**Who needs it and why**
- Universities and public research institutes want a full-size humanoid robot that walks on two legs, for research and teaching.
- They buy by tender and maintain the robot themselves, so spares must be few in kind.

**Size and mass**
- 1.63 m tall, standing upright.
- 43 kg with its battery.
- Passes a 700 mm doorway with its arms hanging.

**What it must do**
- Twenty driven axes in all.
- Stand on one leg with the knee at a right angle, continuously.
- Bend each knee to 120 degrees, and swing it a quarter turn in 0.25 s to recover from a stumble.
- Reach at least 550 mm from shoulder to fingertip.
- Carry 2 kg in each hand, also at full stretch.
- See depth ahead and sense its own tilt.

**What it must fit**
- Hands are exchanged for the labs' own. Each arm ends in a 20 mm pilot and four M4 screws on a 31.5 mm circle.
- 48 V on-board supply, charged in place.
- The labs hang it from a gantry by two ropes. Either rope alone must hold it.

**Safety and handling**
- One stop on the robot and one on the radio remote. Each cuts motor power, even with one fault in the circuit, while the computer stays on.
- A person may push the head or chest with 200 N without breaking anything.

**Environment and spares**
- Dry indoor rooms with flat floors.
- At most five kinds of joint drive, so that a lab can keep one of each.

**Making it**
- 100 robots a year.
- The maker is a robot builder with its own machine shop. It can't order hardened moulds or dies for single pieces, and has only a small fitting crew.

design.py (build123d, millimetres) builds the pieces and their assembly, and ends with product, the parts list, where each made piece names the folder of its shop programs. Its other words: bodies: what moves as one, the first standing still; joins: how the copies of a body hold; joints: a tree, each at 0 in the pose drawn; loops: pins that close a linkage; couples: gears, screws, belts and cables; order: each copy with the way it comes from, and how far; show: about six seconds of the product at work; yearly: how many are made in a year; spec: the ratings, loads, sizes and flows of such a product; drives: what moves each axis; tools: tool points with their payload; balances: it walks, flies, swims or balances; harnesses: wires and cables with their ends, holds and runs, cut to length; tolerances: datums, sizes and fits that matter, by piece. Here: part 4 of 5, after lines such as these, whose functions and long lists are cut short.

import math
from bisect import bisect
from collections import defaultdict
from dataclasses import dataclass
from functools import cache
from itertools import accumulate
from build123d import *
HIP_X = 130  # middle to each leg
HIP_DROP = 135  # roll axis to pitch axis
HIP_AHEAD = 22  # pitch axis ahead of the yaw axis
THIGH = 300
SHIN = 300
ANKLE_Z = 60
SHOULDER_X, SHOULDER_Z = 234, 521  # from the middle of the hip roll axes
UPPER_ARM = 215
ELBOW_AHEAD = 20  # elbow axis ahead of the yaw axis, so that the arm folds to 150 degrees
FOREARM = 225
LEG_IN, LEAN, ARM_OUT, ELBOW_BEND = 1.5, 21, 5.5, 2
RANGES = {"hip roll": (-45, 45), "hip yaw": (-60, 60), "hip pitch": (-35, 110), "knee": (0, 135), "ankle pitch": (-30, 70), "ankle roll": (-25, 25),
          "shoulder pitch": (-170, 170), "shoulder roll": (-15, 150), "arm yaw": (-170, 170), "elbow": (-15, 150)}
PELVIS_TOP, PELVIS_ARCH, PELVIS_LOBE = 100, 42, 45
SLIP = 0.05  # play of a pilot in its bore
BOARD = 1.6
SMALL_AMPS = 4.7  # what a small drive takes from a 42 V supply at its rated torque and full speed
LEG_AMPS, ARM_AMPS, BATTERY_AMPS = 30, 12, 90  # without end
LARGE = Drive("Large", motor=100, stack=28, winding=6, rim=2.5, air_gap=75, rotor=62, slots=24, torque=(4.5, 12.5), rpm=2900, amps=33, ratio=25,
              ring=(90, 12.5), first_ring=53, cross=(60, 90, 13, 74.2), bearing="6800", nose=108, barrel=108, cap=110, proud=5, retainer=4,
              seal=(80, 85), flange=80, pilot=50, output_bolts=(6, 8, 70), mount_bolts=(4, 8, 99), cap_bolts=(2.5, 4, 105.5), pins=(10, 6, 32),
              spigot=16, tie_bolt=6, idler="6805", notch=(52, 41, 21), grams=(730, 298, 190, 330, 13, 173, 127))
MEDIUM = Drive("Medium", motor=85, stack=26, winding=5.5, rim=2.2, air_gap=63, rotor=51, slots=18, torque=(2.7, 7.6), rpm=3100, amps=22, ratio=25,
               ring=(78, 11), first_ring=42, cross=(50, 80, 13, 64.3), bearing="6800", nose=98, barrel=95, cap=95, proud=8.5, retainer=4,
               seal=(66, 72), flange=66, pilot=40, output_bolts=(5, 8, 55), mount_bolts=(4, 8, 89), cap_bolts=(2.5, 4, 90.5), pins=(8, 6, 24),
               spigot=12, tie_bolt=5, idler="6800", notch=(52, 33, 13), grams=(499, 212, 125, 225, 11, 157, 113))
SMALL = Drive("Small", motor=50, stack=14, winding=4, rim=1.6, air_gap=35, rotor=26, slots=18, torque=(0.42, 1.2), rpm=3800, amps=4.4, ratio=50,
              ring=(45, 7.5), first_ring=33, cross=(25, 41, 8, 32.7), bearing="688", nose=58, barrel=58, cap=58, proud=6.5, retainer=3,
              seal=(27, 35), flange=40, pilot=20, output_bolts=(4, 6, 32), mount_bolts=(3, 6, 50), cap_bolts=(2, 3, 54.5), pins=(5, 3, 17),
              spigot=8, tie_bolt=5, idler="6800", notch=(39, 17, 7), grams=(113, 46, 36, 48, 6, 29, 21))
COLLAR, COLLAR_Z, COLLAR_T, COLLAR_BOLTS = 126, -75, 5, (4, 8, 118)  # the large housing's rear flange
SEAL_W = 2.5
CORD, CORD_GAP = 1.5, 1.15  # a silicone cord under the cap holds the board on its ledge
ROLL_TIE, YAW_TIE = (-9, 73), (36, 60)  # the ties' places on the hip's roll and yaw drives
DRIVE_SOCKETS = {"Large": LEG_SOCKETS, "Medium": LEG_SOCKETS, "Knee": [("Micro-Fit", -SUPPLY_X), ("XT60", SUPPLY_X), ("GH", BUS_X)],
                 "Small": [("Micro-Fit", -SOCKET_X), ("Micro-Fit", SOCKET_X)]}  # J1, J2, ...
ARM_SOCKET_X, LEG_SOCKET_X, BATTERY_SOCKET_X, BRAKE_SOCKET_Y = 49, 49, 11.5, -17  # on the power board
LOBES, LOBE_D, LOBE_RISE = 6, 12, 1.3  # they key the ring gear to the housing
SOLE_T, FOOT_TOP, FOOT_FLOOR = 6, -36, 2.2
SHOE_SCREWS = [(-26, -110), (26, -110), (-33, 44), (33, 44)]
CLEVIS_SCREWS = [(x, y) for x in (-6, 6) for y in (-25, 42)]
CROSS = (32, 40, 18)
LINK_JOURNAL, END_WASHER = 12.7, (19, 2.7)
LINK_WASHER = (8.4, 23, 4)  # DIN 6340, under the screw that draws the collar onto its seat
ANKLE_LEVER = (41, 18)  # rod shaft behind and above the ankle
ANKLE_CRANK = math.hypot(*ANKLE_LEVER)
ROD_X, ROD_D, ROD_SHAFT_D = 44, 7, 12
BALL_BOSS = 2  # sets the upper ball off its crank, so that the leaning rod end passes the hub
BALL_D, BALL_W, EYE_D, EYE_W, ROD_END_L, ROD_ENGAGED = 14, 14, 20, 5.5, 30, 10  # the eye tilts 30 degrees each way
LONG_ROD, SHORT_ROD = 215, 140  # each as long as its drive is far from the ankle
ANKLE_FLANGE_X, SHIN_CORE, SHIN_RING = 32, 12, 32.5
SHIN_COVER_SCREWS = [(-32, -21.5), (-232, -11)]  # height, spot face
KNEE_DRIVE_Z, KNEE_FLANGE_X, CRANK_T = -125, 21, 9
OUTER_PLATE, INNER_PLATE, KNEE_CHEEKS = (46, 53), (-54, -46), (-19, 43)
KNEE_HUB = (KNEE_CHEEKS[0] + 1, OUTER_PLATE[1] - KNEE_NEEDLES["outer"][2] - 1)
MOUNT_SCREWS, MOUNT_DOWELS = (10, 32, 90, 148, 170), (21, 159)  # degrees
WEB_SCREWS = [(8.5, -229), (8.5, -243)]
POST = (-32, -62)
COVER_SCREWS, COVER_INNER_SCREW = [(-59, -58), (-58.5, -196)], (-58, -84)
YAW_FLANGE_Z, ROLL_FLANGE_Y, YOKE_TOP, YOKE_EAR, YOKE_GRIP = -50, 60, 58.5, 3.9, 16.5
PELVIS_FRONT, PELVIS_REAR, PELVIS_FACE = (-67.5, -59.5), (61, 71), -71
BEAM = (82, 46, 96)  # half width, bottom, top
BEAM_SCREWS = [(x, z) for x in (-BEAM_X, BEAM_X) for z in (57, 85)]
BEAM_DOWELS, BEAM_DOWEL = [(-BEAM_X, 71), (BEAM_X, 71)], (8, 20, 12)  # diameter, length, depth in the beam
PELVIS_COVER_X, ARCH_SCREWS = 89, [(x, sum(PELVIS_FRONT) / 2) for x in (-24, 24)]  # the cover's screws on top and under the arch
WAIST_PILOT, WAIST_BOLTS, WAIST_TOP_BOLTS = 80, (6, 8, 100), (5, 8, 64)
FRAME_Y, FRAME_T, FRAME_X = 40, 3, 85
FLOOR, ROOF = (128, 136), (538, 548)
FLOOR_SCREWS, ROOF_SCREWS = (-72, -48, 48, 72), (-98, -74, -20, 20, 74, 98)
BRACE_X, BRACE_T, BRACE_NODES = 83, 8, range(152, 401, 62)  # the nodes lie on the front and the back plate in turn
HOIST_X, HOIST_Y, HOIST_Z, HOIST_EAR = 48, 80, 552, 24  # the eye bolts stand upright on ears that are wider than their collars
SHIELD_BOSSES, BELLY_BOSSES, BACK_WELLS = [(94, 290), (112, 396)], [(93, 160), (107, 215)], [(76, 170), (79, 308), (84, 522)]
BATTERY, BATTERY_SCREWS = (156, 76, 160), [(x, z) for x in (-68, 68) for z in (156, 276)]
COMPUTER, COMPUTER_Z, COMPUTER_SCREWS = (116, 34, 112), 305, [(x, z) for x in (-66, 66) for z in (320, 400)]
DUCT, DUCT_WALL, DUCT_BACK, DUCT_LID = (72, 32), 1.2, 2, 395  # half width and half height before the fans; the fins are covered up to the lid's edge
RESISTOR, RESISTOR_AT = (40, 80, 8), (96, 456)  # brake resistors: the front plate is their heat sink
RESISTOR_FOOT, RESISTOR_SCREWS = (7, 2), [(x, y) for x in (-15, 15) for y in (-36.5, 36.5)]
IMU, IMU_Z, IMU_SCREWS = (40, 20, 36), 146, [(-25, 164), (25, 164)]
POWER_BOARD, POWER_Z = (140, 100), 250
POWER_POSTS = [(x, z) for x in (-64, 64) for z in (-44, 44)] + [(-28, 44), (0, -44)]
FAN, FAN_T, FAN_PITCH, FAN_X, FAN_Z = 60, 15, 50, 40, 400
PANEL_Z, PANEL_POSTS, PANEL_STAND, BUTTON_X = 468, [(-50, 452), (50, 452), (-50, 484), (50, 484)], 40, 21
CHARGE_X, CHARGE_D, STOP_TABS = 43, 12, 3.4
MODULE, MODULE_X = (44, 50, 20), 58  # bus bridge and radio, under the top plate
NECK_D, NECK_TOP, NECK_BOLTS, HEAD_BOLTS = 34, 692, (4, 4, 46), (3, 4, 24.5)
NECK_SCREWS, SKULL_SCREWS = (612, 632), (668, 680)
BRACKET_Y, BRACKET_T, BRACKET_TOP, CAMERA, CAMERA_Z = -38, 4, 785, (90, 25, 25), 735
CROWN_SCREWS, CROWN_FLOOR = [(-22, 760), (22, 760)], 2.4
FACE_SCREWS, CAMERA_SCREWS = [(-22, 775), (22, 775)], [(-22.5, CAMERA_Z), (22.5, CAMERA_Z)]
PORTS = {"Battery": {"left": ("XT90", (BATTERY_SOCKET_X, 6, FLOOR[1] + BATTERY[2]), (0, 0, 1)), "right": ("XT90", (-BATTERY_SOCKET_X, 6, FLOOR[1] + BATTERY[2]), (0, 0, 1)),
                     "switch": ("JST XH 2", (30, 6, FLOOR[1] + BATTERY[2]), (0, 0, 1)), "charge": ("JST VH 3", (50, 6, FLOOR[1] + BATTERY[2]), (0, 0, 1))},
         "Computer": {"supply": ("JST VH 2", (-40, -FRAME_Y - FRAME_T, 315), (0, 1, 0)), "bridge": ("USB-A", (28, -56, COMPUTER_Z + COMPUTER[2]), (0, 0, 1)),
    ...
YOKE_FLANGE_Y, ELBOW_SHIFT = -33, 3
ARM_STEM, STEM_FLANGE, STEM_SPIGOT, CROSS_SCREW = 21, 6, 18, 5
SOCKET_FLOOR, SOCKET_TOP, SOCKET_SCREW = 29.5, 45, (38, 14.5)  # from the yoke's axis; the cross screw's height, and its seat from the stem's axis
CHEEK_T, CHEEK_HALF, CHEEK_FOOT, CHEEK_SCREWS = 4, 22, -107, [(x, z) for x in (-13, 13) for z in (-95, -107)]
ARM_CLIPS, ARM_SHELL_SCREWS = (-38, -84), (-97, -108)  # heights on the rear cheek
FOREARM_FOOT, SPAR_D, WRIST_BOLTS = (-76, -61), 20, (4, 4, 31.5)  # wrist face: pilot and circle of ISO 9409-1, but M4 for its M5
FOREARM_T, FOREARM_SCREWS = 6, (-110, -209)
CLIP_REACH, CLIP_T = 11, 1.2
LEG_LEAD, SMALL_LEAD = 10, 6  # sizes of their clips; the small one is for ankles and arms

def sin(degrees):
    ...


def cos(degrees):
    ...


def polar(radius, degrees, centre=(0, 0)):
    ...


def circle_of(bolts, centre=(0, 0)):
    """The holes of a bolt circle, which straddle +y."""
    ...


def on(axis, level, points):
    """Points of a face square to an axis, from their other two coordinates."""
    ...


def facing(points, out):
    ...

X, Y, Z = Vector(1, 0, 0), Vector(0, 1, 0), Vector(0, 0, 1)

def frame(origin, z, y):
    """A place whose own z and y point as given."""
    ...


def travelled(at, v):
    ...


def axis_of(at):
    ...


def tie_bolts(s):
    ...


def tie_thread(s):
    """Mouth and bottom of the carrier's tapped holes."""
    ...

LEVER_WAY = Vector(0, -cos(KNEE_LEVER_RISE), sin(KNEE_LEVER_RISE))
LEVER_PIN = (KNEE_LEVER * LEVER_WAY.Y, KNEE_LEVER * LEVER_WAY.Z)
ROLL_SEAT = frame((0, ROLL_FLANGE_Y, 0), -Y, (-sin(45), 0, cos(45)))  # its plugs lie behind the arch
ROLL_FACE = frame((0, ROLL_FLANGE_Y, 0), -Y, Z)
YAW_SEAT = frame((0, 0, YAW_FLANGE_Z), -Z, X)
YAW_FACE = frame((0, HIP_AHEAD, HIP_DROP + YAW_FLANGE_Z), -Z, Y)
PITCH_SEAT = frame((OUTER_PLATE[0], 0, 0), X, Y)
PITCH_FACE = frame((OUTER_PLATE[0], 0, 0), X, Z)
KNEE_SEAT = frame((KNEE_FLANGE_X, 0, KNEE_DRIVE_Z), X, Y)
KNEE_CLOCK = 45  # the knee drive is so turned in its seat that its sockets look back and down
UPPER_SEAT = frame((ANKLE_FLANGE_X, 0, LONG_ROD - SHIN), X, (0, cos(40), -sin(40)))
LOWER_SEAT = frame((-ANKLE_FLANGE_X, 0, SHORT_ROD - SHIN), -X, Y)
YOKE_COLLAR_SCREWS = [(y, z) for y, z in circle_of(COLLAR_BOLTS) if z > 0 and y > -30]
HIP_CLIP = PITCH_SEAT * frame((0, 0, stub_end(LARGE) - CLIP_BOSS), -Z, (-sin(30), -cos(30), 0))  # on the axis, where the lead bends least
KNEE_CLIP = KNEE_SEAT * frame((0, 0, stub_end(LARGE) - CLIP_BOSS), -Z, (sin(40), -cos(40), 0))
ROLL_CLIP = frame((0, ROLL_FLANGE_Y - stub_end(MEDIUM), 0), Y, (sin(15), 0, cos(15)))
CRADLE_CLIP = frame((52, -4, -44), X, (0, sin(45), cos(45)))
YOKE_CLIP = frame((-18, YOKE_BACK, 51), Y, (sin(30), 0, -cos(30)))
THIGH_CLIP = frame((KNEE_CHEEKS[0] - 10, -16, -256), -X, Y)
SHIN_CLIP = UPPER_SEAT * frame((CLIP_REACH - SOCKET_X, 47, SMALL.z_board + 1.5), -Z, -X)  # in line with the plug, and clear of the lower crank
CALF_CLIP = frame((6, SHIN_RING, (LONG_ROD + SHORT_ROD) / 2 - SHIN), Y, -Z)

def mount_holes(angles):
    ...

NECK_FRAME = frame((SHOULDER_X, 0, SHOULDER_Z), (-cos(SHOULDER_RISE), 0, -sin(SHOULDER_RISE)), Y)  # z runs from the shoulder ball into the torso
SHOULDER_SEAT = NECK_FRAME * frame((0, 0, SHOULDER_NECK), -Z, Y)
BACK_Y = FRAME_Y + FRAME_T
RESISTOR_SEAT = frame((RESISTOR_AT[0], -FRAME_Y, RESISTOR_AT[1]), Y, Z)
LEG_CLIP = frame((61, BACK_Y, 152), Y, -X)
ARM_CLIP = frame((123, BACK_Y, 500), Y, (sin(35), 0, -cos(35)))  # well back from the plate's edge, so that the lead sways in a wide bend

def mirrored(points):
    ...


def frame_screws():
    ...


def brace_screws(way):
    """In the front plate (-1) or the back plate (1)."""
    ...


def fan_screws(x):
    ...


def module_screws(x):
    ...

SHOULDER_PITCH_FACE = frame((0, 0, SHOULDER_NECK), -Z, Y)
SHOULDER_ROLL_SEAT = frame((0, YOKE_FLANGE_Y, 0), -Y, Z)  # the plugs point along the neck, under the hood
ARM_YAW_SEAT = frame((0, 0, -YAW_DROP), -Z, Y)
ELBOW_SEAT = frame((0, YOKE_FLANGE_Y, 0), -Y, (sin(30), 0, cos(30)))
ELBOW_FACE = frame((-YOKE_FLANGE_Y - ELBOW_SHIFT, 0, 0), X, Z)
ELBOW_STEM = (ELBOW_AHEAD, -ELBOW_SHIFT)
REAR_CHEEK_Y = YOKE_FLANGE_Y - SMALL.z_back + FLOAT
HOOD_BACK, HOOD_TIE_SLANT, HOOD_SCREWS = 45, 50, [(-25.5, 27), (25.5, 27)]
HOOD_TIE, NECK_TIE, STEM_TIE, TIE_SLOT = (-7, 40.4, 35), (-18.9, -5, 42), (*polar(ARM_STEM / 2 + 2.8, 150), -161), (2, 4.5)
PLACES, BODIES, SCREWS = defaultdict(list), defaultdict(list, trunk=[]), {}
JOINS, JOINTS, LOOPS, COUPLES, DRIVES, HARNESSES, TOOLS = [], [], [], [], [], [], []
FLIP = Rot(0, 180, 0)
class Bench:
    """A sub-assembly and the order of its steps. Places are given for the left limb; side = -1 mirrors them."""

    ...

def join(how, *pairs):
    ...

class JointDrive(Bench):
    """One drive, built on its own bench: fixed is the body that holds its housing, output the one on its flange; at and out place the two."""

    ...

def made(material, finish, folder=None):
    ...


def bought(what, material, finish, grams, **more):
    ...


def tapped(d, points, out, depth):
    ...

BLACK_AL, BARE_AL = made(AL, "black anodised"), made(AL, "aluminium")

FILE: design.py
def drive_pieces(s):
    n, g, (mouth, bottom) = s.name, s.grams, tie_thread(s)
    motor = f"frameless torque motor {s.motor} x {s.stack}, bore {s.rotor}, {s.torque[0]} N m, peak {s.torque[1]} N m, 48 V, {s.rpm} rpm, stack with keyway"
    gears = f"two-stage planetary reducer set {s.ring[0]}, {s.ratio}:1, peak {s.peak} N m, ring with {LOBES} drive lobes"
    cross = "crossed roller bearing {} x {} x {}, split outer ring".format(*s.cross)
    return {
        f"{n} housing": BLACK_AL, f"{n} retainer": BLACK_AL, f"{n} output flange": BLACK_AL, f"{n} cap": BLACK_AL,
        f"{n} end shield": BARE_AL, f"{n} rotor hub": BARE_AL, f"{n} driver board": made("FR4", "green"), f"{n} bezel": made("PA12", "black plastic"),
        f"{n} board cord": bought(f"silicone cord {CORD}, 40 Shore A, cut to length", "silicone", "black rubber", round(s.board / 200, 1)),
        f"{n} stator": bought(motor, "laminated silicon steel", "copper", g[0]),
        f"{n} magnet rotor": bought(motor, "steel ring with neodymium magnets", "nickel", g[1]),
        f"{n} ring gear": bought(gears, "steel", "blackened steel", g[2]),
        f"{n} planet train": bought(gears, "steel", "steel", g[3], threads=tapped(s.tie_bolt, on("z", mouth, tie_bolts(s)), Z, mouth - bottom)),
        f"{n} sun shaft": bought(gears, "steel", "steel", g[4]),
        f"{n} output bearing outer ring": bought(cross, "bearing steel", "ground steel", g[5]),
        f"{n} output bearing inner ring": bought(cross, "bearing steel", "ground steel", g[6]),
        f"{n} lip seal": bought("shaft seal {} x {} x {}".format(*s.seal, SEAL_W), "rubber NBR", "black rubber", round(s.seal[0] / 25)),
    }


ROLL_Z = ANKLE_Z + (HIP_DROP + (THIGH + SHIN) * cos(LEAN)) * cos(LEG_IN)
TRUNK = Pos(0, HIP_AHEAD, ROLL_Z)
HIP = TRUNK * Pos(HIP_X, 0, 0) * Rot(0, LEG_IN, 0)
YOKE = HIP * Pos(0, -HIP_AHEAD, -HIP_DROP)
THIGH_AT = YOKE * Rot(-LEAN, 0, 0)
SHIN_AT = THIGH_AT * Pos(0, 0, -THIGH) * Rot(2 * LEAN, 0, 0)
CROSS_AT = SHIN_AT * Pos(0, 0, -SHIN) * Rot(-LEAN, 0, 0)
FOOT_AT = CROSS_AT * Rot(0, -LEG_IN, 0)
SHOULDER = TRUNK * NECK_FRAME
ARM_AT = TRUNK * Pos(SHOULDER_X, 0, SHOULDER_Z) * Rot(0, -ARM_OUT, 0)
ELBOW_AT = ARM_AT * Pos(-ELBOW_SHIFT, -ELBOW_AHEAD, -UPPER_ARM) * Rot(0, 0, 90)
FOREARM_AT = ARM_AT * Pos(0, -ELBOW_AHEAD, -UPPER_ARM) * Rot(-ELBOW_BEND, 0, 0)
SIDES = {1: "left", -1: "right"}
UNITS, CLIPS = {}, {}


def with_inserts(piece, body, at, side, *groups, size="M3x4"):
    """A cover with its heat-set inserts; each group is points and the way their face looks."""
    bench = Bench(f"{SIDES[side]} {piece.lower()} with inserts", side)
    cover = bench.fit(piece, body, at)
    for points, out in groups:
        inserts = bench.put([bench.place(f"Insert {size}", body, at * spot) for spot in facing(points, out)], at, out, 8)
        join("press", *[(insert, cover) for insert in inserts])  # melted in; the knurl is drawn at the size of the hole
    return bench


def new_drive(s, joint, side, fixed, output, at, out):
    name = f"{SIDES[side]} {joint}"
    UNITS[name] = JointDrive(s, name, side, fixed, output, at, out)
    return UNITS[name]


def fit_clip(bench, name, d, body, at, screw=6):
    copy = bench.fit(f"Clip {d}", body, at, Z, 10)
    bench.screws("button", 3, screw, body, at, [(0, 0, 2 * CLIP_T)], Z)
    CLIPS[f"{SIDES[bench.side]} {name}"] = {"by": copy, "at": bench.point(at, (0, CLIP_REACH, d / 2 + CLIP_T)), "along": bench.way(at, X)}


def build_foot(side):
    n = SIDES[side]
    foot, cross_body = f"{n} foot", f"{n} ankle cross"
    b = Bench(foot, side)
    clevis = b.fit("Foot clevis", foot, FOOT_AT)
    shaft = b.fit("Rod shaft", foot, FOOT_AT * frame((0, *ANKLE_LEVER), X, Z), Z, 60)
    arms = [CROSS_AT * frame(out * CROSS[1] / 2, out, Z) for out in (Y, -Y)]
    join("press", (shaft, clevis), *[(b.fit("Ankle needle bearing", foot, arm * Pos(0, 0, 1)), clevis) for arm in arms])
    cross = b.fit("Ankle cross", cross_body, CROSS_AT)
    for arm in arms:
        b.fit("Thrust washer", cross_body, arm, Y, 30)
        join("press", (b.fit("Ankle pin", cross_body, arm, Z, 45), cross))
    return b, cross


def fit_shoe(b):
    """Goes on once the ankle's pins are in, as its sides rise before them."""
    foot, under = f"{SIDES[b.side]} foot", -ANKLE_Z + SOLE_T
    shoe = Bench(f"{foot} plate with shoe", b.side)
    plate = shoe.fit("Foot plate", foot, FOOT_AT)
    shoe.take(with_inserts("Shoe", foot, FOOT_AT, b.side, (on("z", under + FOOT_FLOOR, SHOE_SCREWS), -Z)), FOOT_AT, Z, 30)
    shoe.screws("sunk", 3, 8, foot, FOOT_AT, on("z", under, SHOE_SCREWS), -Z)
    b.take(shoe, FOOT_AT, -Z, 50)
    b.screws("cap", 5, 20, foot, FOOT_AT, on("z", under + 7, CLEVIS_SCREWS), -Z)
    join("glue", (b.fit("Sole", foot, FOOT_AT, -Z), plate))


def crank_tip(seat, rod, low):
    """Where a crank's ball lies when its rod reaches the point low; all in the shin's coordinates."""
    dy, dz = low.Y, low.Z - seat.position.Z
    x = math.copysign(ROD_X + BALL_BOSS, seat.position.X)
    apart = math.hypot(dy, dz)
    angle = math.degrees(math.atan2(dz, dy) + math.acos((apart ** 2 + ANKLE_CRANK ** 2 - rod ** 2 + (low.X - x) ** 2) / (2 * apart * ANKLE_CRANK)))
    return Vector(x, *polar(ANKLE_CRANK, angle, (0, seat.position.Z)))


def build_rod(body, side, length, at, balls):
    """at: the middle of the rod. balls: the body and place of the upper and the lower ball."""
    b = Bench(body, side)
    b.fit("Long rod" if length == LONG_ROD else "Short rod", body, at)
    for hand, end, (ball_body, ball_at) in zip(("RH", "LH"), (at, at * FLIP), balls):
        eye = end * Pos(0, 0, length / 2)
        b.fit(f"Locknut {hand}", body, eye * Pos(0, 0, -ROD_END_L - 3), Z, 16)
        b.put([b.place(f"Rod end {hand}", body, eye), b.place(f"Rod end ball {hand}", ball_body, ball_at)], eye, Z, 14)
    return b


def build_shin(side):
    n = SIDES[side]
    shin, foot, cross_body = f"{n} shin", f"{n} foot", f"{n} ankle cross"
    b = Bench(shin, side)
    spar = b.fit(f"{n.title()} shin frame", shin, SHIN_AT)
    join("press", (b.fit("Knee pin", shin, SHIN_AT * frame((0, 0, 0), X, Z), Z, 90), spar))
    join("press", (b.fit("Link pin", shin, SHIN_AT * frame((KNEE_FLANGE_X + CRANK_T, *LEVER_PIN), X, Z)), spar))
    lever_back = SHIN_AT * frame((SHIN_CORE, *LEVER_PIN), -X, Z)
    b.fit("Link washer", shin, lever_back, Z, 20)
    b.screws("cap", 8, 14, shin, lever_back, [(0, 0, LINK_WASHER[2])], Z)
    for name, at in (("shin", SHIN_CLIP), ("calf", CALF_CLIP)):
        fit_clip(b, name, SMALL_LEAD, shin, SHIN_AT * at)
    for x, out in zip(KNEE_HUB, (-X, X)):
        b.fit("Knee washer", shin, SHIN_AT * frame((x, 0, 0), out, Z), Z, 20)
    arms = [CROSS_AT * frame(out * CROSS[0] / 2, out, Y) for out in (X, -X)]
    join("press", *[(b.fit("Ankle needle bearing", shin, arm * Pos(0, 0, 1), Z, 15), spar) for arm in arms])
    foot_bench, cross = build_foot(side)
    b.take(foot_bench, FOOT_AT, -Z, 60)
    for arm in arms:
        b.fit("Thrust washer", cross_body, arm, -Y, 22)
        join("press", (b.fit("Ankle pin", cross_body, arm, Z, 25), cross))
    fit_shoe(b)
    b.hinge(f"{n} ankle pitch", shin, cross_body, CROSS_AT, -X, RANGES["ankle pitch"], LEAN)
    b.hinge(f"{n} ankle roll", cross_body, foot, CROSS_AT, -Y, RANGES["ankle roll"], LEG_IN)  # from 15 to 30 degrees toes down, the cranks' reach narrows this to 10 each way
    for which, seat, length, axis, other in (("upper", UPPER_SEAT, LONG_ROD, "pitch", "roll"), ("lower", LOWER_SEAT, SHORT_ROD, "roll", "pitch")):
        crank, rod, out = f"{n} {which} crank", f"{n} {which} rod", axis_of(seat)
        low_ball = FOOT_AT * frame((out.X * ROD_X, *ANKLE_LEVER), Z, out)
        low = (SHIN_AT.inverse() * low_ball).position
        tip = crank_tip(seat, length, low)
        crank_at = SHIN_AT * frame(seat.position, out, (0, -tip.Y, seat.position.Z - tip.Z))
        top_ball = SHIN_AT * frame(tip, Z, out)
        drive = new_drive(SMALL, f"{which} crank", side, shin, crank, SHIN_AT * seat, crank_at)
        b.take(drive, drive.at, -Z, 60)
        drive.bolt_nose(b, SMALL.proud - 1)
        b.fit("Ankle crank", crank, crank_at)
        drive.bolt_flange(b, "sunk", 10, 5)
        b.take(build_rod(rod, side, length, SHIN_AT * frame((tip + low) / 2, tip - low, out), [(crank, top_ball), (foot, low_ball)]), SHIN_AT, out, 30)
        b.screws("button", 6, 22, crank, top_ball, [(0, BALL_W / 2, 0)], Y)
        b.screws("button", 6, 25, foot, low_ball, [(0, BALL_W / 2, 0)], Y)
        drive.turns()
        drive.powers(f"{n} ankle {axis}", motors=2, **{"with": f"{n} ankle {other}"})  # both motors work both axes together; each axis is listed with one of them
        JOINTS.append({"name": rod, "type": "ball", "on": crank, "moves": rod, "at": b.point(top_ball), "axis": b.way(SHIN_AT, low - tip)})
        LOOPS.append({"type": "ball", "between": [rod, foot], "at": b.point(low_ball), "axis": b.way(low_ball, Y)})
    return b, spar

def build_thigh(side):
    """The inner plate with the knee drive, the linkage and the shin."""
    n = SIDES[side]
    thigh, shin, crank_body, link_body = f"{n} thigh", f"{n} shin", f"{n} knee crank", f"{n} knee link"
    b = Bench(thigh, side)
    plate = b.fit(f"{n.title()} inner thigh plate", thigh, THIGH_AT)
    idler = b.bearing(LARGE.idler, thigh, f"{n} hip yoke", THIGH_AT * frame((INNER_PLATE[0] + 1, 0, 0), X, Z))
    pivot = b.fit("Inner knee bearing", thigh, SHIN_AT * frame((KNEE_CHEEKS[0], 0, 0), -X, Z), -Z)
    crank_at = THIGH_AT * Pos(0, 0, KNEE_DRIVE_Z) * Rot(2 * LEAN, 0, 0) * frame((KNEE_FLANGE_X, 0, 0), X, -LEVER_WAY)
    drive = new_drive(LARGE, "knee crank", side, thigh, crank_body, THIGH_AT * KNEE_SEAT * Rot(0, 0, -KNEE_CLOCK), crank_at)
    b.take(drive, drive.at, -Z, 90)
    drive.bolt_collar(b, THIGH_AT * Pos(KNEE_FLANGE_X + COLLAR_Z - COLLAR_T, 0, KNEE_DRIVE_Z), circle_of(COLLAR_BOLTS))
    mount = b.fit("Knee mount", thigh, THIGH_AT * KNEE_SEAT)
    drive.bolt_nose(b, LARGE.proud - 1)
    join("press", *[(b.fit("Dowel 5x12", thigh, THIGH_AT * KNEE_SEAT * Pos(*at, OUTER_PLATE[0] - KNEE_FLANGE_X - 6)), mount) for at in mount_holes(MOUNT_DOWELS)])
    b.fit("Knee crank", crank_body, crank_at)
    drive.bolt_flange(b, "sunk", 16, CRANK_T)
    b.fit("Thigh web", thigh, THIGH_AT * Pos((OUTER_PLATE[0] + KNEE_CHEEKS[0]) / 2, 0, 0), X)
    b.screws("sunk", 5, 20, thigh, THIGH_AT, on("x", KNEE_CHEEKS[0] - 10, WEB_SCREWS), -X)
    b.fit("Thigh post", thigh, THIGH_AT * frame((0, *POST), X, Z), Z, 100)
    b.screws("sunk", 5, 16, thigh, THIGH_AT, [(INNER_PLATE[0], *POST)], -X)
    b.hinge(f"{n} knee", thigh, shin, SHIN_AT, X, RANGES["knee"], 2 * LEAN)
    shin_bench, spar = build_shin(side)
    b.take(shin_bench, THIGH_AT, X)
    eyes = [THIGH_AT * Pos(0, 0, z) * Rot(2 * LEAN, 0, 0) * Pos(KNEE_FLANGE_X + CRANK_T, *LEVER_PIN) * Rot(-2 * LEAN, 0, 0) * frame((0, 0, 0), X, Z) for z in (KNEE_DRIVE_Z, -THIGH)]
    coupler = Bench(f"{link_body} with bearings", side)
    link = coupler.fit("Knee link", link_body, eyes[0] * Pos(0, 0, 0.4))
    join("press", *[(coupler.fit("Link needle bearing", link_body, eye * Pos(0, 0, 0.4)), link) for eye in eyes])
    b.take(coupler, eyes[0], Z, 30)
    for body, eye in zip((crank_body, shin), eyes):
        b.fit("End washer", body, eye * Pos(0, 0, LINK_JOURNAL))
        b.screws("sunk", 4, 8, body, eye, [(0, 0, LINK_JOURNAL + END_WASHER[1])], Z)
    join("press", (idler[0], plate), (pivot, plate))
    fit_clip(b, "thigh", SMALL_LEAD, thigh, THIGH_AT * THIGH_CLIP)
    drive.turns()
    drive.powers(f"{n} knee")
    b.hinge(link_body, crank_body, link_body, eyes[0] * Pos(0, 0, 6), Z)
    LOOPS.append({"between": [link_body, shin], "at": b.point(eyes[1], (0, 0, 6)), "axis": b.way(eyes[1], Z)})
    return b


def build_pelvis(b):
    b.fit("Pelvis rear plate", "trunk", TRUNK)
    beam = Bench("beam with dowels")
    block = beam.fit("Pelvis beam", "trunk", TRUNK)
    for y, out in ((PELVIS_FRONT[1] + BEAM_DOWEL[2], -Y), (PELVIS_REAR[0] - BEAM_DOWEL[2], Y)):
        join("press", *[(beam.fit("Dowel 8x20", "trunk", TRUNK * spot), block) for spot in facing(on("y", y, BEAM_DOWELS), out)])
    b.take(beam, TRUNK, -Y, 30)
    b.screws("cap", 8, 25, "trunk", TRUNK, on("y", PELVIS_REAR[1], BEAM_SCREWS), Y)
    front = Bench("front plate with bearings")
    plate = front.fit("Pelvis front plate", "trunk", TRUNK)
    for b.side, n in SIDES.items():
        hip = f"{n} hip cradle"
        roll = new_drive(MEDIUM, "hip roll", b.side, "trunk", hip, TRUNK * Pos(HIP_X, 0, 0) * ROLL_SEAT, HIP * ROLL_FACE)
        b.take(roll, roll.at, -Z, 30)
        roll.bolt_nose(b, MEDIUM.proud - 1)
        b.fit("Hip cradle", hip, HIP, -Y)
        roll.bolt_flange(b, "cap", 16, 5)
        roll.turns(RANGES["hip roll"], -LEG_IN)
        roll.powers()
        front.side = b.side
        outer, _ = front.bearing("6805", "trunk", hip, HIP * frame((0, PELVIS_FRONT[0] + 1, 0), Y, Z))
        join("press", (outer, plate))
    b.side = 1
    b.take(front, TRUNK, -Y, 30)
    b.screws("sunk", 8, 25, "trunk", TRUNK, on("y", PELVIS_FRONT[0], BEAM_SCREWS), -Y)


def build_leg(b):
    side, n = b.side, SIDES[b.side]
    hip, yoke, thigh, shin = f"{n} hip cradle", f"{n} hip yoke", f"{n} thigh", f"{n} shin"
    yaw = new_drive(MEDIUM, "hip yaw", side, hip, yoke, HIP * YAW_SEAT, YOKE * YAW_FACE)
    b.take(yaw, yaw.at, -Z, 160)
    yaw.bolt_nose(b, MEDIUM.proud - 1)
    b.fit(f"{n.title()} hip yoke", yoke, YOKE, -Z)
    yaw.bolt_flange(b, "cap", 25, YOKE_GRIP)
    yaw.turns(RANGES["hip yaw"], sense=-1)
    yaw.powers()
    pitch = new_drive(LARGE, "hip pitch", side, yoke, thigh, YOKE * PITCH_SEAT, THIGH_AT * PITCH_FACE)
    b.take(pitch, pitch.at, -Z, 82)
    pitch.bolt_nose(b, LARGE.proud - 1)
    pitch.bolt_collar(b, YOKE * Pos(OUTER_PLATE[0] + COLLAR_Z - COLLAR_T, 0, 0), YOKE_COLLAR_SCREWS, aside=150)
    pitch.turns(RANGES["hip pitch"], LEAN, sense=-1)
    pitch.powers()
    b.take(build_thigh(side), THIGH_AT, -X, 20)
    outer = Bench(f"{n} outer plate with bearing", side)
    plate = outer.fit(f"{n.title()} outer thigh plate", thigh, THIGH_AT)
    join("press", (outer.fit("Outer knee bearing", thigh, SHIN_AT * frame((OUTER_PLATE[1], 0, 0), -X, Z)), plate))
    b.take(outer, THIGH_AT, X, 30)
    pitch.bolt_flange(b, "sunk", 14, OUTER_PLATE[1] - OUTER_PLATE[0])
    b.screws("sunk", 5, 16, thigh, THIGH_AT, on("x", OUTER_PLATE[1], [*WEB_SCREWS, POST]), X)
    b.screws("sunk", 6, 20, thigh, THIGH_AT * KNEE_SEAT, on("z", OUTER_PLATE[1] - KNEE_FLANGE_X, mount_holes(MOUNT_SCREWS)), Z)
    for name, body, at in (("roll", "trunk", TRUNK * Pos(HIP_X, 0, 0) * ROLL_CLIP), ("cradle", hip, HIP * CRADLE_CLIP), ("yoke", yoke, YOKE * YOKE_CLIP),
                           ("hip", yoke, YOKE * HIP_CLIP), ("knee", thigh, THIGH_AT * KNEE_CLIP)):
        fit_clip(b, name, LEG_LEAD, body, at)
    b.take(with_inserts(f"{n.title()} thigh cover", thigh, THIGH_AT, side, (on("x", OUTER_PLATE[0], COVER_SCREWS), X), ([(INNER_PLATE[1], *COVER_INNER_SCREW)], -X)), THIGH_AT, -Y, 40)
    b.screws("sunk", 3, 12, thigh, THIGH_AT, on("x", OUTER_PLATE[1], COVER_SCREWS), X)
    b.screws("sunk", 3, 12, thigh, THIGH_AT, [(INNER_PLATE[0], *COVER_INNER_SCREW)], -X)
    b.take(with_inserts(f"{n.title()} shin cover", shin, SHIN_AT, side, ([(0, y, z) for z, y in SHIN_COVER_SCREWS], Y)), SHIN_AT, -Y, 40)
    b.screws("cap", 3, 20, shin, SHIN_AT, [(0, y + 15, z) for z, y in SHIN_COVER_SCREWS], Y)


def build_switch_panel():
    b, face = Bench("switch panel"), BACK_Y + PANEL_STAND + 2
    b.fit("Switch panel", "trunk", TRUNK)
    for name, moving, x, rest, stroke in (("Stop button", "head", -BUTTON_X, 0, 4), ("Power switch", "button", BUTTON_X, -3, 2.5)):
        at = TRUNK * frame((x, face, PANEL_Z), Y, Z)
        b.put([b.place(f"{name} body", "trunk", at), b.place(f"{name} {moving}", name.lower(), at * Pos(0, 0, rest))], at)
        b.fit("Panel nut", "trunk", at * Pos(0, 0, -5), -Z)
        JOINTS.append({"name": name.lower(), "type": "slide", "on": "trunk", "moves": name.lower(), "at": b.point(at), "axis": [0, -1, 0], "range": [0, stroke]})
    inlet = TRUNK * frame((CHARGE_X, face, PANEL_Z), Y, Z)
    b.fit("Charge socket", "trunk", inlet)
    b.fit("Socket nut", "trunk", inlet * Pos(0, 0, -5), -Z)
    return b


def build_back_plate():
    b = Bench("back plate with electrics")
    b.fit("Frame back", "trunk", TRUNK)
    for side, n in SIDES.items():
        at = TRUNK * frame((side * FAN_X, FRAME_Y, FAN_Z), -Y, Z)
        b.put([b.place("Fan frame", "trunk", at), b.place("Fan rotor", f"{n} fan", at)], at)
        b.hinge(f"{n} fan", "trunk", f"{n} fan", at * Pos(0, 0, 6), Z)
    b.fit("Air duct", "trunk", TRUNK, -Y)
    b.screws("cap", 3, 20, "trunk", TRUNK, on("y", FRAME_Y - FAN_T - DUCT_BACK, mirrored(fan_screws(FAN_X))), -Y)
    b.put([b.place("Board standoff", "trunk", POWER_AT * Pos(x, y, -8)) for x, y in POWER_POSTS], TRUNK, Y, 10)
    b.fit("Power board", "trunk", POWER_AT)
    b.screws("button", 3, 6, "trunk", POWER_AT, on("z", BOARD, POWER_POSTS), Z)
    b.put([b.place("Panel standoff", "trunk", TRUNK * spot) for spot in facing(on("y", BACK_Y, PANEL_POSTS), Y)], TRUNK, Y, 10)
    b.take(build_switch_panel(), TRUNK, Y, 50)
    b.screws("button", 3, 6, "trunk", TRUNK, on("y", BACK_Y + PANEL_STAND + 2, PANEL_POSTS), Y)
    return b


POWER_AT = TRUNK * frame((0, BACK_Y + 8, POWER_Z), Y, Z)


def build_torso(b):
    b.fit("Waist column", "trunk", TRUNK)
    b.screws("cap", 6, 14, "trunk", TRUNK, on("z", BEAM[2] + 5, circle_of(WAIST_BOLTS)), Z)
    b.fit("Pelvis cover", "trunk", TRUNK, -Y, 160)
    b.screws("sunk", 3, 10, "trunk", TRUNK, on("z", PELVIS_TOP, mirrored([(PELVIS_COVER_X, sum(plate) / 2) for plate in (PELVIS_FRONT, PELVIS_REAR)])), Z)
    b.screws("button", 3, 8, "trunk", TRUNK, on("z", PELVIS_ARCH, ARCH_SCREWS), -Z)
    b.fit("Frame floor", "trunk", TRUNK)
    b.screws("sunk", 5, 16, "trunk", TRUNK, on("z", FLOOR[1], circle_of(WAIST_TOP_BOLTS)), Z)
    cage = Bench("front of the frame")
    cage.fit("Frame top", "trunk", TRUNK)
    for piece, x in (("Bus bridge", MODULE_X), ("Radio stop", -MODULE_X)):
        cage.fit(piece, "trunk", TRUNK * Pos(x, 0, ROOF[0]), -Z)
        cage.screws("cap", 3, 10, "trunk", TRUNK, on("z", ROOF[0] - 2, module_screws(x)), -Z)
    cage.fit("Frame front", "trunk", TRUNK, -Y)
    for cage.side, n in SIDES.items():
        cage.fit("Brake resistor", "trunk", TRUNK * RESISTOR_SEAT, Z, 20)
        cage.screws("button", 3, 6, "trunk", TRUNK * RESISTOR_SEAT, on("z", RESISTOR_FOOT[1], RESISTOR_SCREWS), Z)
        pitch = new_drive(SMALL, "shoulder pitch", cage.side, "trunk", f"{n} shoulder", TRUNK * SHOULDER_SEAT, SHOULDER * SHOULDER_PITCH_FACE)
        pitch.fit("Shoulder plate", "trunk", pitch.at)
        pitch.bolt_nose(pitch, SMALL.proud - 1)
        cage.take(pitch, TRUNK, Y, 90)
        pitch.turns(RANGES["shoulder pitch"], sense=-1)
        pitch.powers()
    cage.side, floor = 1, len(FLOOR_SCREWS)
    cage.screws("button", 4, 12, "trunk", TRUNK, on("y", -BACK_Y, frame_screws()[floor:]), -Y)
    b.take(cage, TRUNK, -Y, 30)
    b.screws("button", 4, 12, "trunk", TRUNK, on("y", -BACK_Y, frame_screws()[:floor]), -Y)
    b.take(build_back_plate(), TRUNK, Y, 60)
    b.screws("button", 4, 12, "trunk", TRUNK, on("y", BACK_Y, frame_screws()), Y)
    for piece, screws in (("Computer", COMPUTER_SCREWS), ("Inertial unit", IMU_SCREWS)):
        b.fit(piece, "trunk", TRUNK, -Y)
        b.screws("button", 3, 6, "trunk", TRUNK, on("y", -BACK_Y - 3, screws), -Y)
    b.fit("Battery", "trunk", TRUNK, X, 200)
    b.screws("button", 4, 10, "trunk", TRUNK, on("y", -BACK_Y, BATTERY_SCREWS), -Y)
    for way in (1, -1):
        b.fit("Frame brace", "trunk", TRUNK * Pos(way * BRACE_X, 0, 0), X * way)
    for way in (1, -1):
        b.screws("button", 4, 10, "trunk", TRUNK, on("y", way * BACK_Y, brace_screws(way)), Y * way)
    for b.side in SIDES:
        b.fit("Eye bolt", "trunk", TRUNK * frame((HOIST_X, HOIST_Y, HOIST_Z), Z, X), Z, 15)  # each takes a rope of its own, along its shank
        fit_clip(b, "waist", LEG_LEAD, "trunk", TRUNK * LEG_CLIP)
        fit_clip(b, "shoulder", SMALL_LEAD, "trunk", TRUNK * ARM_CLIP)
    b.side = 1
    b.fit("Neck post", "trunk", TRUNK)
    b.screws("cap", 4, 12, "trunk", TRUNK, on("z", ROOF[1] + 4, circle_of(NECK_BOLTS)), Z)
    b.fit("Neck cover", "trunk", TRUNK, Z, 170)
    b.screws("button", 3, 6, "trunk", TRUNK, on("y", NECK_D / 2 + 3, [(0, z) for z in NECK_SCREWS]), Y)
    b.fit("Head bracket", "trunk", TRUNK)
    b.screws("cap", 3, 10, "trunk", TRUNK, on("z", NECK_TOP + BRACKET_T, circle_of(HEAD_BOLTS)), Z)
    b.fit("Depth camera", "trunk", TRUNK, -Y)
    b.screws("button", 3, 8, "trunk", TRUNK, on("y", BRACKET_Y, CAMERA_SCREWS), Y)


def close_torso(b):
    face = with_inserts("Visor", "trunk", TRUNK, 1, (on("y", BRACKET_Y - BRACKET_T, FACE_SCREWS), Y))
    join("glue", (face.fit("Camera window", "trunk", TRUNK, -Y, 10), "Visor-1"))
    b.take(face, TRUNK, -Y)
    b.screws("button", 3, 8, "trunk", TRUNK, on("y", BRACKET_Y, FACE_SCREWS), Y)
    b.fit("Skull", "trunk", TRUNK, Y, 130)
    b.screws("button", 3, 6, "trunk", TRUNK, on("y", NECK_D / 2 + 3, [(0, z) for z in SKULL_SCREWS]), Y)
    b.screws("button", 3, 6, "trunk", TRUNK, on("y", BRACKET_Y + CROWN_FLOOR, CROWN_SCREWS), Y)
    for shell, carrier, bosses in (("Torso front", "Belly strap", BELLY_BOSSES), ("Chest shield", "Shield strap", SHIELD_BOSSES)):
        front = with_inserts(carrier, "trunk", TRUNK, 1, (on("y", -BACK_Y, mirrored(bosses)), Y))
        join("glue", (front.fit(shell, "trunk", TRUNK, -Y), f"{carrier}-1"))
        b.take(front, TRUNK, -Y)
        b.screws("button", 3, 8, "trunk", TRUNK, on("y", -FRAME_Y, mirrored(bosses)), Y)
    back = Bench("back shell with strap")
    join("glue", (back.fit("Back shell", "trunk", TRUNK), back.fit("Back strap", "trunk", TRUNK, -Y)))
    b.take(back, TRUNK, Y, 130)
    b.screws("button", 3, 6, "trunk", TRUNK, on("y", BACK_Y + 2, mirrored(BACK_WELLS)), Y)


def fit_yoke(b, piece, body, at, stem, centre, out):
    """A yoke is bonded onto its stem, and a screw runs across both."""
    join("glue", (b.fit(piece, body, at, -Z, 20), stem))
    b.screws("cap", CROSS_SCREW, 30, body, at, [tuple(Vector(*centre, SOCKET_SCREW[0]) + out * SOCKET_SCREW[1])], out)


def build_arm(b):
    side, n = b.side, SIDES[b.side]
    shoulder, upper, elbow, forearm = f"{n} shoulder", f"{n} upper arm", f"{n} elbow yoke", f"{n} forearm"
    stem = b.fit("Shoulder stem", shoulder, SHOULDER * SHOULDER_PITCH_FACE)
    UNITS[f"{n} shoulder pitch"].bolt_flange(b, "sunk", 12, STEM_FLANGE)
    fit_yoke(b, "Shoulder yoke", shoulder, SHOULDER, stem, (0, 0), -Y)
    roll = new_drive(SMALL, "shoulder roll", side, shoulder, upper, SHOULDER * SHOULDER_ROLL_SEAT, ARM_AT * SHOULDER_ROLL_SEAT)
    b.take(roll, roll.at, -Z, 70)
    roll.bolt_nose(b, SMALL.proud - 1)
    b.take(with_inserts("Hood front", shoulder, SHOULDER, side, (on("y", 0, HOOD_SCREWS), Y)), SHOULDER, -Y, 40)
    b.fit(f"{n.title()} hood back", shoulder, SHOULDER, Y, 50)
    b.screws("button", 3, 8, shoulder, SHOULDER, on("y", 4, HOOD_SCREWS), Y)
    b.fit("Front cheek", upper, ARM_AT, -Y)
    roll.bolt_flange(b, "sunk", 10, CHEEK_T)
    yaw = new_drive(SMALL, "arm yaw", side, upper, elbow, ARM_AT * ARM_YAW_SEAT, ARM_AT * ARM_YAW_SEAT)
    yaw.fit("Arm cradle", upper, ARM_AT, -Z)
    yaw.bolt_nose(yaw, SMALL.proud - 1)
    b.take(yaw, ARM_AT, Y, 40)
    b.screws("sunk", 4, 10, upper, ARM_AT, on("y", YOKE_FLANGE_Y - CHEEK_T, CHEEK_SCREWS), -Y)
    rear = Bench(f"{n} rear cheek with bearing", side)
    cheek = rear.fit("Rear cheek", upper, ARM_AT)
    outer, _ = rear.bearing(SMALL.idler, upper, shoulder, ARM_AT * frame((0, REAR_CHEEK_Y, 0), Y, Z), -Z)
    join("press", (outer, cheek))
    b.take(rear, ARM_AT, Y, 20)
    b.screws("sunk", 4, 10, upper, ARM_AT, on("y", REAR_CHEEK_Y + CHEEK_T, CHEEK_SCREWS), Y)
    for name, z, toward in zip(("upper arm", "mid arm"), ARM_CLIPS, (Z - X, X)):
        fit_clip(b, name, SMALL_LEAD, upper, ARM_AT * frame((0, REAR_CHEEK_Y + CHEEK_T, z), Y, toward))
    stem = b.fit("Elbow stem", elbow, yaw.out)
    yaw.bolt_flange(b, "sunk", 12, STEM_FLANGE)
    b.fit(f"{n.title()} upper arm", upper, ARM_AT, -Z, 220)
    b.screws("button", 3, 6, upper, ARM_AT, on("y", REAR_CHEEK_Y + CHEEK_T + 2.5, [(0, z) for z in ARM_SHELL_SCREWS]), Y)
    fit_yoke(b, f"{n.title()} elbow yoke", elbow, ELBOW_AT, stem, ELBOW_STEM, X)
    bend = new_drive(SMALL, "elbow", side, elbow, forearm, ELBOW_AT * ELBOW_SEAT, FOREARM_AT * ELBOW_FACE)
    b.take(bend, bend.at, -Z, 60)
    bend.bolt_nose(b, SMALL.proud - 1)
    bracket = b.fit("Forearm bracket", forearm, bend.out, Z, 60)
    bend.bolt_flange(b, "sunk", 12, FOREARM_T)

    wrist, seat = FOREARM_AT * Pos(0, 0, -FOREARM), SPAR_D / 2 - SLIP / 2
    hand = with_inserts(f"{n.title()} hand", forearm, wrist, side, (on("z", 0, circle_of(WRIST_BOLTS)), Z), size="M4x8")
    spar = hand.fit("Forearm spar", forearm, FOREARM_AT)
    hand.screws("cap", 4, 12, forearm, wrist, on("z", 4, circle_of(WRIST_BOLTS)), Z)
    b.take(hand, FOREARM_AT, -Z, 20)
    b.screws("cap", 4, 40, forearm, FOREARM_AT, [(-14, 0, sum(FOREARM_FOOT) / 2)], -X)
    b.take(with_inserts(f"{n.title()} forearm front", forearm, FOREARM_AT, side, ([(0, -seat, FOREARM_SCREWS[0])], Y)), FOREARM_AT, -Y, 40)
    b.fit(f"{n.title()} forearm back", forearm, FOREARM_AT, Y)
    b.screws("cap", 3, 30, forearm, FOREARM_AT, [(0, seat + 4, FOREARM_SCREWS[0])], Y)
    for out in (Y, -Y):
        b.screws("button", 3, 8, forearm, FOREARM_AT, [(0, out.Y * (seat + 4), FOREARM_SCREWS[1])], out)
    join("glue", (spar, bracket), (b.fit(f"{n.title()} elbow guard", forearm, FOREARM_AT, -Y), f"{n.title()} forearm front-1"))
    TOOLS.append({"on": f"{n.title()} hand-1", "at": b.point(wrist, (-8, 0, -90)), "payload_kg": 2})
    roll.turns(RANGES["shoulder roll"], ARM_OUT)
    yaw.turns(RANGES["arm yaw"], sense=-1)
    bend.turns(RANGES["elbow"], ELBOW_BEND, sense=-1)
    for drive in (roll, yaw, bend):
        drive.powers()


ROBOT = Bench("robot")
build_pelvis(ROBOT)
for ROBOT.side in SIDES:
    build_leg(ROBOT)
ROBOT.side = 1
build_torso(ROBOT)
for ROBOT.side in SIDES:
    build_arm(ROBOT)
ROBOT.side = 1
close_torso(ROBOT)

# Rails: battery 48 V, two outputs of 45 A, each with its 50 A fuse, XT90 and AWG10 silicone (51 A) -> two transistor switches in series -> motor rail, 90 A.
#        Motor rail -> 35 A fuse, XT60, AWG12 silicone (38 A) -> hip roll, yaw, pitch, knee -> 15 A fuse on the knee's board, Micro-Fit+ (12.5 A),
#        AWG16 and AWG18 silicone (21 and 16 A) -> both ankle drives, 9.4 A at their rating.
#        Motor rail -> 15 A fuse, Micro-Fit+, AWG16 and AWG18 silicone -> each arm's four drives.
#        Motor rail -> chopper, from 56 V -> two brake resistors on the frame: 93 A, 5.2 kW for the 0.1 s of a landing, and 120 W while the frame takes their heat.
#        Battery -> 4 A fuse -> converter 12 V, 5 A -> computer; behind 1.5 A the fans, the radio, the stop loops and their supervisor.
#        Charge socket, 54.6 V, 4 A -> the battery's charge input, which its protection board keeps dead until a charger is on.
#        The computer's USB gives 5 V to the bus bridge, the inertial unit and the camera.
# The drives limit their supply current, whatever the battery's voltage. A leg's share 30 A (1.4 kW at 48 V) without end and twice that for the 0.1 s of a push-off:
# a large drive has its rated torque up to full speed, its peak up to half. An arm's share 12 A, and 19 A for 1 s. All four limbs and the computer at once
# take 86 A of the battery's 90, and at their peaks 160 A of its 180; the switches trip at 235 A.
# Each motor and its two encoders are served by the driver board behind its stator. One lead carries the supply and a twisted CAN pair from drive to drive down each limb;
# the last board closes the bus. The drives have no brakes: each board shorts its motor's windings when the supply drops, on charge that it has stored.
# Each of the two switches hangs on a loop of its own through the stop button and the radio;
# the supervisor latches a stop, reports it on the bus, proves that both switches block, and lets them close again only on the radio's start key.
MICRO_FIT_PLUS = {"amps": 12.5, "mm2": 1.35}


def on_board(ref, board="Power board-1"):
    return {"board": board, "ref": ref, "keyed": "label"}


def on_unit(unit, port):
    plug, at, out = PORTS[unit][port]
    place = PLACES[unit][0]
    return {"on": f"{unit}-1", "by": plug, "at": ROBOT.point(place, at), "out": ROBOT.way(place, out), "row": [1, 0, 0]}


def on_side(point, side):
    return [round(side * point.X, 1), round(point.Y, 1), round(point.Z, 1)]


def taped(*at, to="Frame back-1"):
    return {"by": "tape", "on": to, "at": ROBOT.point(TRUNK, at), "along": [0, 0, 1]}


def harness(name, after, ends, run, cover=None, branches=(), **more):
    runs = [{"via": run, **({"cover": cover} if cover else {})}, *branches]
    HARNESSES.append({"name": name, "after": after, "ends": dict(zip("abcd", ends)), "runs": runs, **more})


def drive_port(unit, number):
    """The plugs on one side of a drive's notch: an XT60 and the bus plug beside it, or one Micro-Fit for both."""
    way = (-1, 1)[number - 1]
    return [on_board(f"J{k}", unit.board) | (MICRO_FIT_PLUS if kind == "Micro-Fit" else {}) for k, (kind, x) in enumerate(DRIVE_SOCKETS[unit.kind], 1) if x * way > 0]


def on_bracket(unit, spot, along):
    return {"tie": unit.bracket, "at": unit.point(unit.at, (*spot, MEDIUM.z_back + LEG_LEAD / 2)), "along": unit.way(unit.at, along)}


def bus_pair(start, end, nets, first_pin):
    cores = [[net, str(pin), str(pin), colour, 0.05] for pin, (net, colour) in enumerate(zip(nets, ("yellow", "green")), first_pin)]
    return {"kind": "2x0.14 twisted pair robot cable, FEP, 120 ohm", "d": 2.2, "from": start, "to": end, "cores": cores}


def wire_limb(side, limb, start, steps, leads):
    """leads: the drive that each reaches, its port there on the left side, the size of the supply pair, its current, and the way. steps: the copy after which each is laid."""
    n, before = SIDES[side], None
    plus, *bus = [f"{net}_{n[0]}{limb[0]}>{net}".upper() for net in ("+48V", "CANH", "CANL")]
    sided = lambda way: [on_side(v, side) if isinstance(v, Vector) else v for v in way]
    for after, (joint, inlet, size, amps, way) in zip(steps, leads):
        unit = UNITS[f"{n} {joint}"]
        end, onward = (drive_port(unit, k) for k in (inlet, 3 - inlet)[::1 if unit.kind == "Knee" else side])
        has_bus_plug = len(end) > 1
        for plugs, drive, hold in ((start, before, way[0]), (end, unit, way[-1])):
            if hold in ("roll", "hip", "knee"):  # a right-angle plug lays the lead across the cap, to the clip on its axis
                plugs[0]["exit"] = drive.way(drive.at, -Z)
        if joint in ("arm yaw", "elbow"):  # these leads are laid before hood and sleeve close over them, and plugged in later
            end[0]["after"] = f"@{unit.name}" if joint == "elbow" else CLIPS[f"{n} upper arm"]["by"]
        wires = [[net, f"a.{pin}", f"b.{pin}", f"{size} silicone {colour}", amps] for pin, net, colour in zip((2, 1) if has_bus_plug else (1, 2), (plus, "GND"), ("red", "black"))]
        cable = bus_pair("c", "d", bus, 1) if has_bus_plug else bus_pair("a", "b", bus, 3)
        holds, run, tails = {v: CLIPS[f"{n} {v}"] for v in way if isinstance(v, str)}, ["a", *way, "b"], []
        if has_bus_plug:  # at its first hold and at its last, the supply pair and the bus pair part for their plugs
            run, forks = way, zip("acbd", TAILS[joint], (way[0], way[0], way[-1], way[-1]))
            tails = [{"via": [plug, length, hold], **({"cover": "sleeve"} if plug in "ab" else {})} for plug, length, hold in forks]
        harness(f"{n.title()} {joint} lead", after, [plug for plugs in zip(start, end) for plug in plugs], sided(run), "braid", tails, wires=wires, cables=[cable], holds=holds)
        start, before, plus, bus = onward, unit, "+48V_ANKLE>+48V" if unit.kind == "Knee" else "+48V", ("CANH", "CANL")


def led(at, *points):
    return [travelled(at, p) for p in points]


def wound(at, wind):
    """Loose turns round a stem, which close and open like a clock spring as the joint turns."""
    first, last, top, bottom = wind
    return led(at, *[(*polar(WIND_RADIUS, angle), top + (bottom - top) * (angle - first) / (last - first)) for angle in (*range(first, last, 45 if last > first else -45), last)])


WIND_RADIUS, PITCH_WIND, YAW_WIND = 18.5, (0, -855, 68, 46), (135, 810, -132, -150)  # from and to which angle, and height
# Free lengths of the supply pair and the bus pair, at a lead's start and at its end
TAILS = {"hip roll": (36, 51, 27, 42), "hip yaw": (49, 74, 36, 34), "hip pitch": (87, 88, 78, 97), "knee crank": (86, 89, 66, 84)}

LEG_LEADS = [
    ("hip roll", 2, "AWG12", LEG_AMPS, ["waist", 160, *led(TRUNK, (52, 56, 122), (50, 85, 108), (48, 130, 84)), "roll tongue"]),
    ("hip yaw", 1, "AWG12", LEG_AMPS, ["roll", 179, *led(TRUNK, (178, 158, 4), (190, 125, 20), (190, 75, 34)), "yaw strip"]),
    ("hip pitch", 1, "AWG12", LEG_AMPS, ["cradle", 153, *led(HIP, (58, 38, -62), (30, 58, -78)), "yoke"]),
    ("knee crank", 2, "AWG12", LEG_AMPS, ["hip", 175, *led(THIGH_AT, (-80, -28, -65)), "knee"]),
    ("upper crank", 2, "AWG16", 2 * SMALL_AMPS, [135, *led(THIGH_AT, (-62, 40, -188), (-42, 5, -226)), "thigh", 235,
                                                 *led(SHIN_AT, (-38, 14, -8), (-33, 58, -52), (-28, 76, -100)), "shin", 23]),
    ("lower crank", 1, "AWG18", SMALL_AMPS, [58, *led(SHIN_AT, (-22, 28, -125)), "calf", 39, *led(SHIN_AT, (23, 38, -143))]),
]
ARM_LEADS = [
    ("shoulder pitch", 1, "AWG16", ARM_AMPS, [60, *led(TRUNK, (56, 56, 326)), "frame", 85, "flank", 80, *led(TRUNK, (98, 58, 458), (103, 48, 475))]),
    ("shoulder roll", 2, "AWG18", ARM_AMPS, [56, *led(TRUNK, (101, 48, 492), (108, 56, 478)), "shoulder", 405, *led(SHOULDER, (11, 45, 76), (16, 28, 69)),
                                             *wound(SHOULDER, PITCH_WIND), "neck", 48, *led(SHOULDER, (-14, 21, 40))]),
    ("arm yaw", 1, "AWG18", 2 * SMALL_AMPS, [66, *led(SHOULDER, (9, 27, 41), (-4, 27, 51), (-15, 34, 46)), "hood", 82, *led(ARM_AT, (-14, 42.5, 11), (8, 42.5, 5), (8, 42.5, -15)),
                                             "upper arm", 43, *led(ARM_AT, (-15, 40, -46))]),
    ("elbow", 2, "AWG18", SMALL_AMPS, [38, "mid arm", 305, *led(ARM_AT, (11, 41, -108), (4, 30, -127)), *wound(ARM_AT, YAW_WIND),
                                       "stem", 43.5, *led(ARM_AT, (-19, 0, -172), (-27, -6, -177))]),
]


def wire_side(side, leg_sockets, arm_socket):
    n, b, number = SIDES[side], Bench("wiring", side), 1 + (side < 0)
    roll, yaw, stem, under_hood = UNITS[f"{n} hip roll"], UNITS[f"{n} hip yaw"], f"Elbow stem-{number}", f"@{n} shoulder roll drive"

    def tied(to, place, at, along):
        return {"tie": to, "at": b.point(place, at), "along": b.way(place, along)}

    holds = {"roll tongue": on_bracket(roll, ROLL_TIE, Y), "yaw strip": on_bracket(yaw, YAW_TIE, X),
             "frame": tied("Frame back-1", TRUNK, (77, BACK_Y + 3.4, 354), Z), "flank": taped(side * 92, BACK_Y + 3.4, 434),
             "neck": tied(f"Hood front-{number}", SHOULDER, NECK_TIE, Y) | {"after": f"@{n} hood front with inserts"},
             "hood": tied(f"{n.title()} hood back-1", SHOULDER, HOOD_TIE, (sin(HOOD_TIE_SLANT), 0, -cos(HOOD_TIE_SLANT))),
             "stem": tied(stem, ARM_AT, STEM_TIE, (*polar(3, 240), -4))}
    CLIPS.update({f"{n} {name}": hold for name, hold in holds.items()})
    CLIPS[f"{n} upper arm"]["after"] = CLIPS[f"{n} upper arm"]["by"]
    wire_limb(side, "leg", [on_board(socket) for socket in leg_sockets], ["Depth camera-1"] * len(LEG_LEADS), LEG_LEADS)
    wire_limb(side, "arm", [on_board(arm_socket) | MICRO_FIT_PLUS], ["Depth camera-1", under_hood, under_hood, stem], ARM_LEADS)


wire_side(1, ("J2", "J13"), "J4")
wire_side(-1, ("J3", "J14"), "J5")


def wire_torso(name, ends, way, cores=(), cover=None, cables=()):
    """cores: net, wire and current of pins 1, 2, ...; None where a cable has the pin."""
    wires = [[core[0], f"a.{pin}", f"b.{pin}", *core[1:]] for pin, core in enumerate(cores, 1) if core]
    holds = {f"hold {k}": v for k, v in enumerate([v for v in way if isinstance(v, dict)], 1)}
    names = iter(holds)
    run = [ROBOT.point(TRUNK, v) if isinstance(v, tuple) else next(names) if isinstance(v, dict) else v for v in way]
    harness(name, "Depth camera-1", ends, ["a", *run, "b"], cover, holds=holds, wires=wires, cables=list(cables))


def switch_tabs(copy, x, y, out, pitch=8):
    return {"on": copy, "by": "solder", "at": ROBOT.point(TRUNK, (x, y, PANEL_Z)), "out": out, "row": [1, 0, 0], "pitch": pitch}


BUS_PAIRS = [bus_pair("a", "b", (f"CANH_{limb}", f"CANL_{limb}"), 2 * k) for k, limb in enumerate(("LL", "RL", "LA", "RA"), 1)]
BUS_GROUND, USB = ("GND", "AWG26 black", 0.05), [{"kind": "USB cable", "d": 3.5, "from": "a", "to": "b", "amps": 0.5}]
for output, inlet, lead_x in (("left", "J1", BATTERY_SOCKET_X), ("right", "J12", -BATTERY_SOCKET_X)):
    wire_torso(f"{output.title()} battery lead", (on_unit("Battery", output), on_board(inlet)), [95, (lead_x, 8, 336), (lead_x, 32, 353), (lead_x, 55, 340)],
               [("GND", "AWG10 silicone black", BATTERY_AMPS / 2), ("VBAT", "AWG10 silicone red", BATTERY_AMPS / 2)])
for resistor, (brake_side, brake_socket) in enumerate(((1, "J15"), (-1, "J16")), 1):
    lead_x, lead_y, lead_z = travelled(RESISTOR_SEAT, (0, RESISTOR_FOOT[0] - RESISTOR[1] / 2, 5))
    brake_lead = {"on": f"Brake resistor-{resistor}", "by": "lead", "at": ROBOT.point(TRUNK, (brake_side * lead_x, lead_y, lead_z)), "out": [0, 0, -1], "row": [1, 0, 0]}
    on_brace = {"tie": f"Frame brace-{resistor}", "at": ROBOT.point(TRUNK, (brake_side * (BRACE_X + BRACE_T / 2 + 3), 0, sum(BRACE_NODES[-2:]) / 2)), "along": [0, 0.8, -0.6]}
    on_edge = {"tie": "Frame back-1", "at": ROBOT.point(TRUNK, (brake_side * (FRAME_X + 3), FRAME_Y + FRAME_T / 2, 276)), "along": [0, 0, 1]}
    wire_torso(f"{SIDES[brake_side].title()} brake lead", (brake_lead, on_board(brake_socket) | {"out": [brake_side, 0, 0]}),
               [70, on_brace, 110, (brake_side * 94, 32, 325), on_edge, 80, (brake_side * 100, 52, 248)],
               [("VMOT", "AWG16 silicone red", 7), (f"BRAKE_{SIDES[brake_side][0].upper()}", "AWG16 silicone white", 7)], "twisted")
wire_torso("Power switch lead", (switch_tabs("Power switch body-1", BUTTON_X, 53, [0, 0, -1]), on_unit("Battery", "switch")),
           [76, (6, 48, 445), taped(0, BACK_Y + 1.5, FAN_Z), 120, (3, 47, 366), (26, 36, 352), (30, 12, 336), (30, 6, 315)],
           [("WAKE", "AWG24 white", 0.01), ("WAKE_RETURN", "AWG24 grey", 0.01)], "twisted")
wire_torso("Charge lead", (switch_tabs("Charge socket-1", CHARGE_X, 70, [0, -1, 0], 4), on_unit("Battery", "charge")),
           [100, (40, 54, 462), (14, 54, 442), taped(5, BACK_Y + 2, FAN_Z), 130, (8, 48, 366), (36, 38, 352), (50, 6, 318)],
           [("CHARGE", "AWG20 silicone red", 4), ("CHARGE_RETURN", "AWG20 silicone black", 4)], "twisted")
wire_torso("Stop lead", (switch_tabs("Stop button body-1", -BUTTON_X, 53, [0, 0, -1], STOP_TABS), on_board("J8")), [74, taped(-4, BACK_Y + 1.5, FAN_Z), 135, (-6, 66, 358), (-28, 80, 306)],
           [(net, f"AWG26 {colour}", 0.01) for net, colour in (("+12V_AUX", "red"), ("STOP_A", "orange"), ("+12V_AUX", "brown"), ("STOP_B", "violet"))], "twisted")
wire_torso("Radio lead", (on_unit("Radio stop", "loop"), on_board("J9")),
           [130, (-76, 26, 452), taped(-78, FRAME_Y - 2.1, FAN_Z - 5), 148, (-70, 34, 354), (-52, 42, 338), (-38, 66, 322), (-34, 76, 300)],
           [(net, f"AWG26 {colour}", 0.1) for net, colour in (("+12V_AUX", "red"), ("GND", "black"), ("STOP_A", "orange"), ("RUN_A", "blue"),
                                                              ("STOP_B", "violet"), ("RUN_B", "grey"), ("REMOTE", "white"))], "sleeve")
wire_torso("Bus lead", (on_unit("Bus bridge", "buses"), on_board("J6")),
           [130, (76, 26, 452), taped(78, FRAME_Y - 4, FAN_Z - 5), 170, (70, 34, 354), (62, 42, 326), (63, 68, 306), (56, 80, 280), (53, 74, 266)],
           [BUS_GROUND, *[None] * 2 * len(BUS_PAIRS), BUS_GROUND], "ties", BUS_PAIRS)
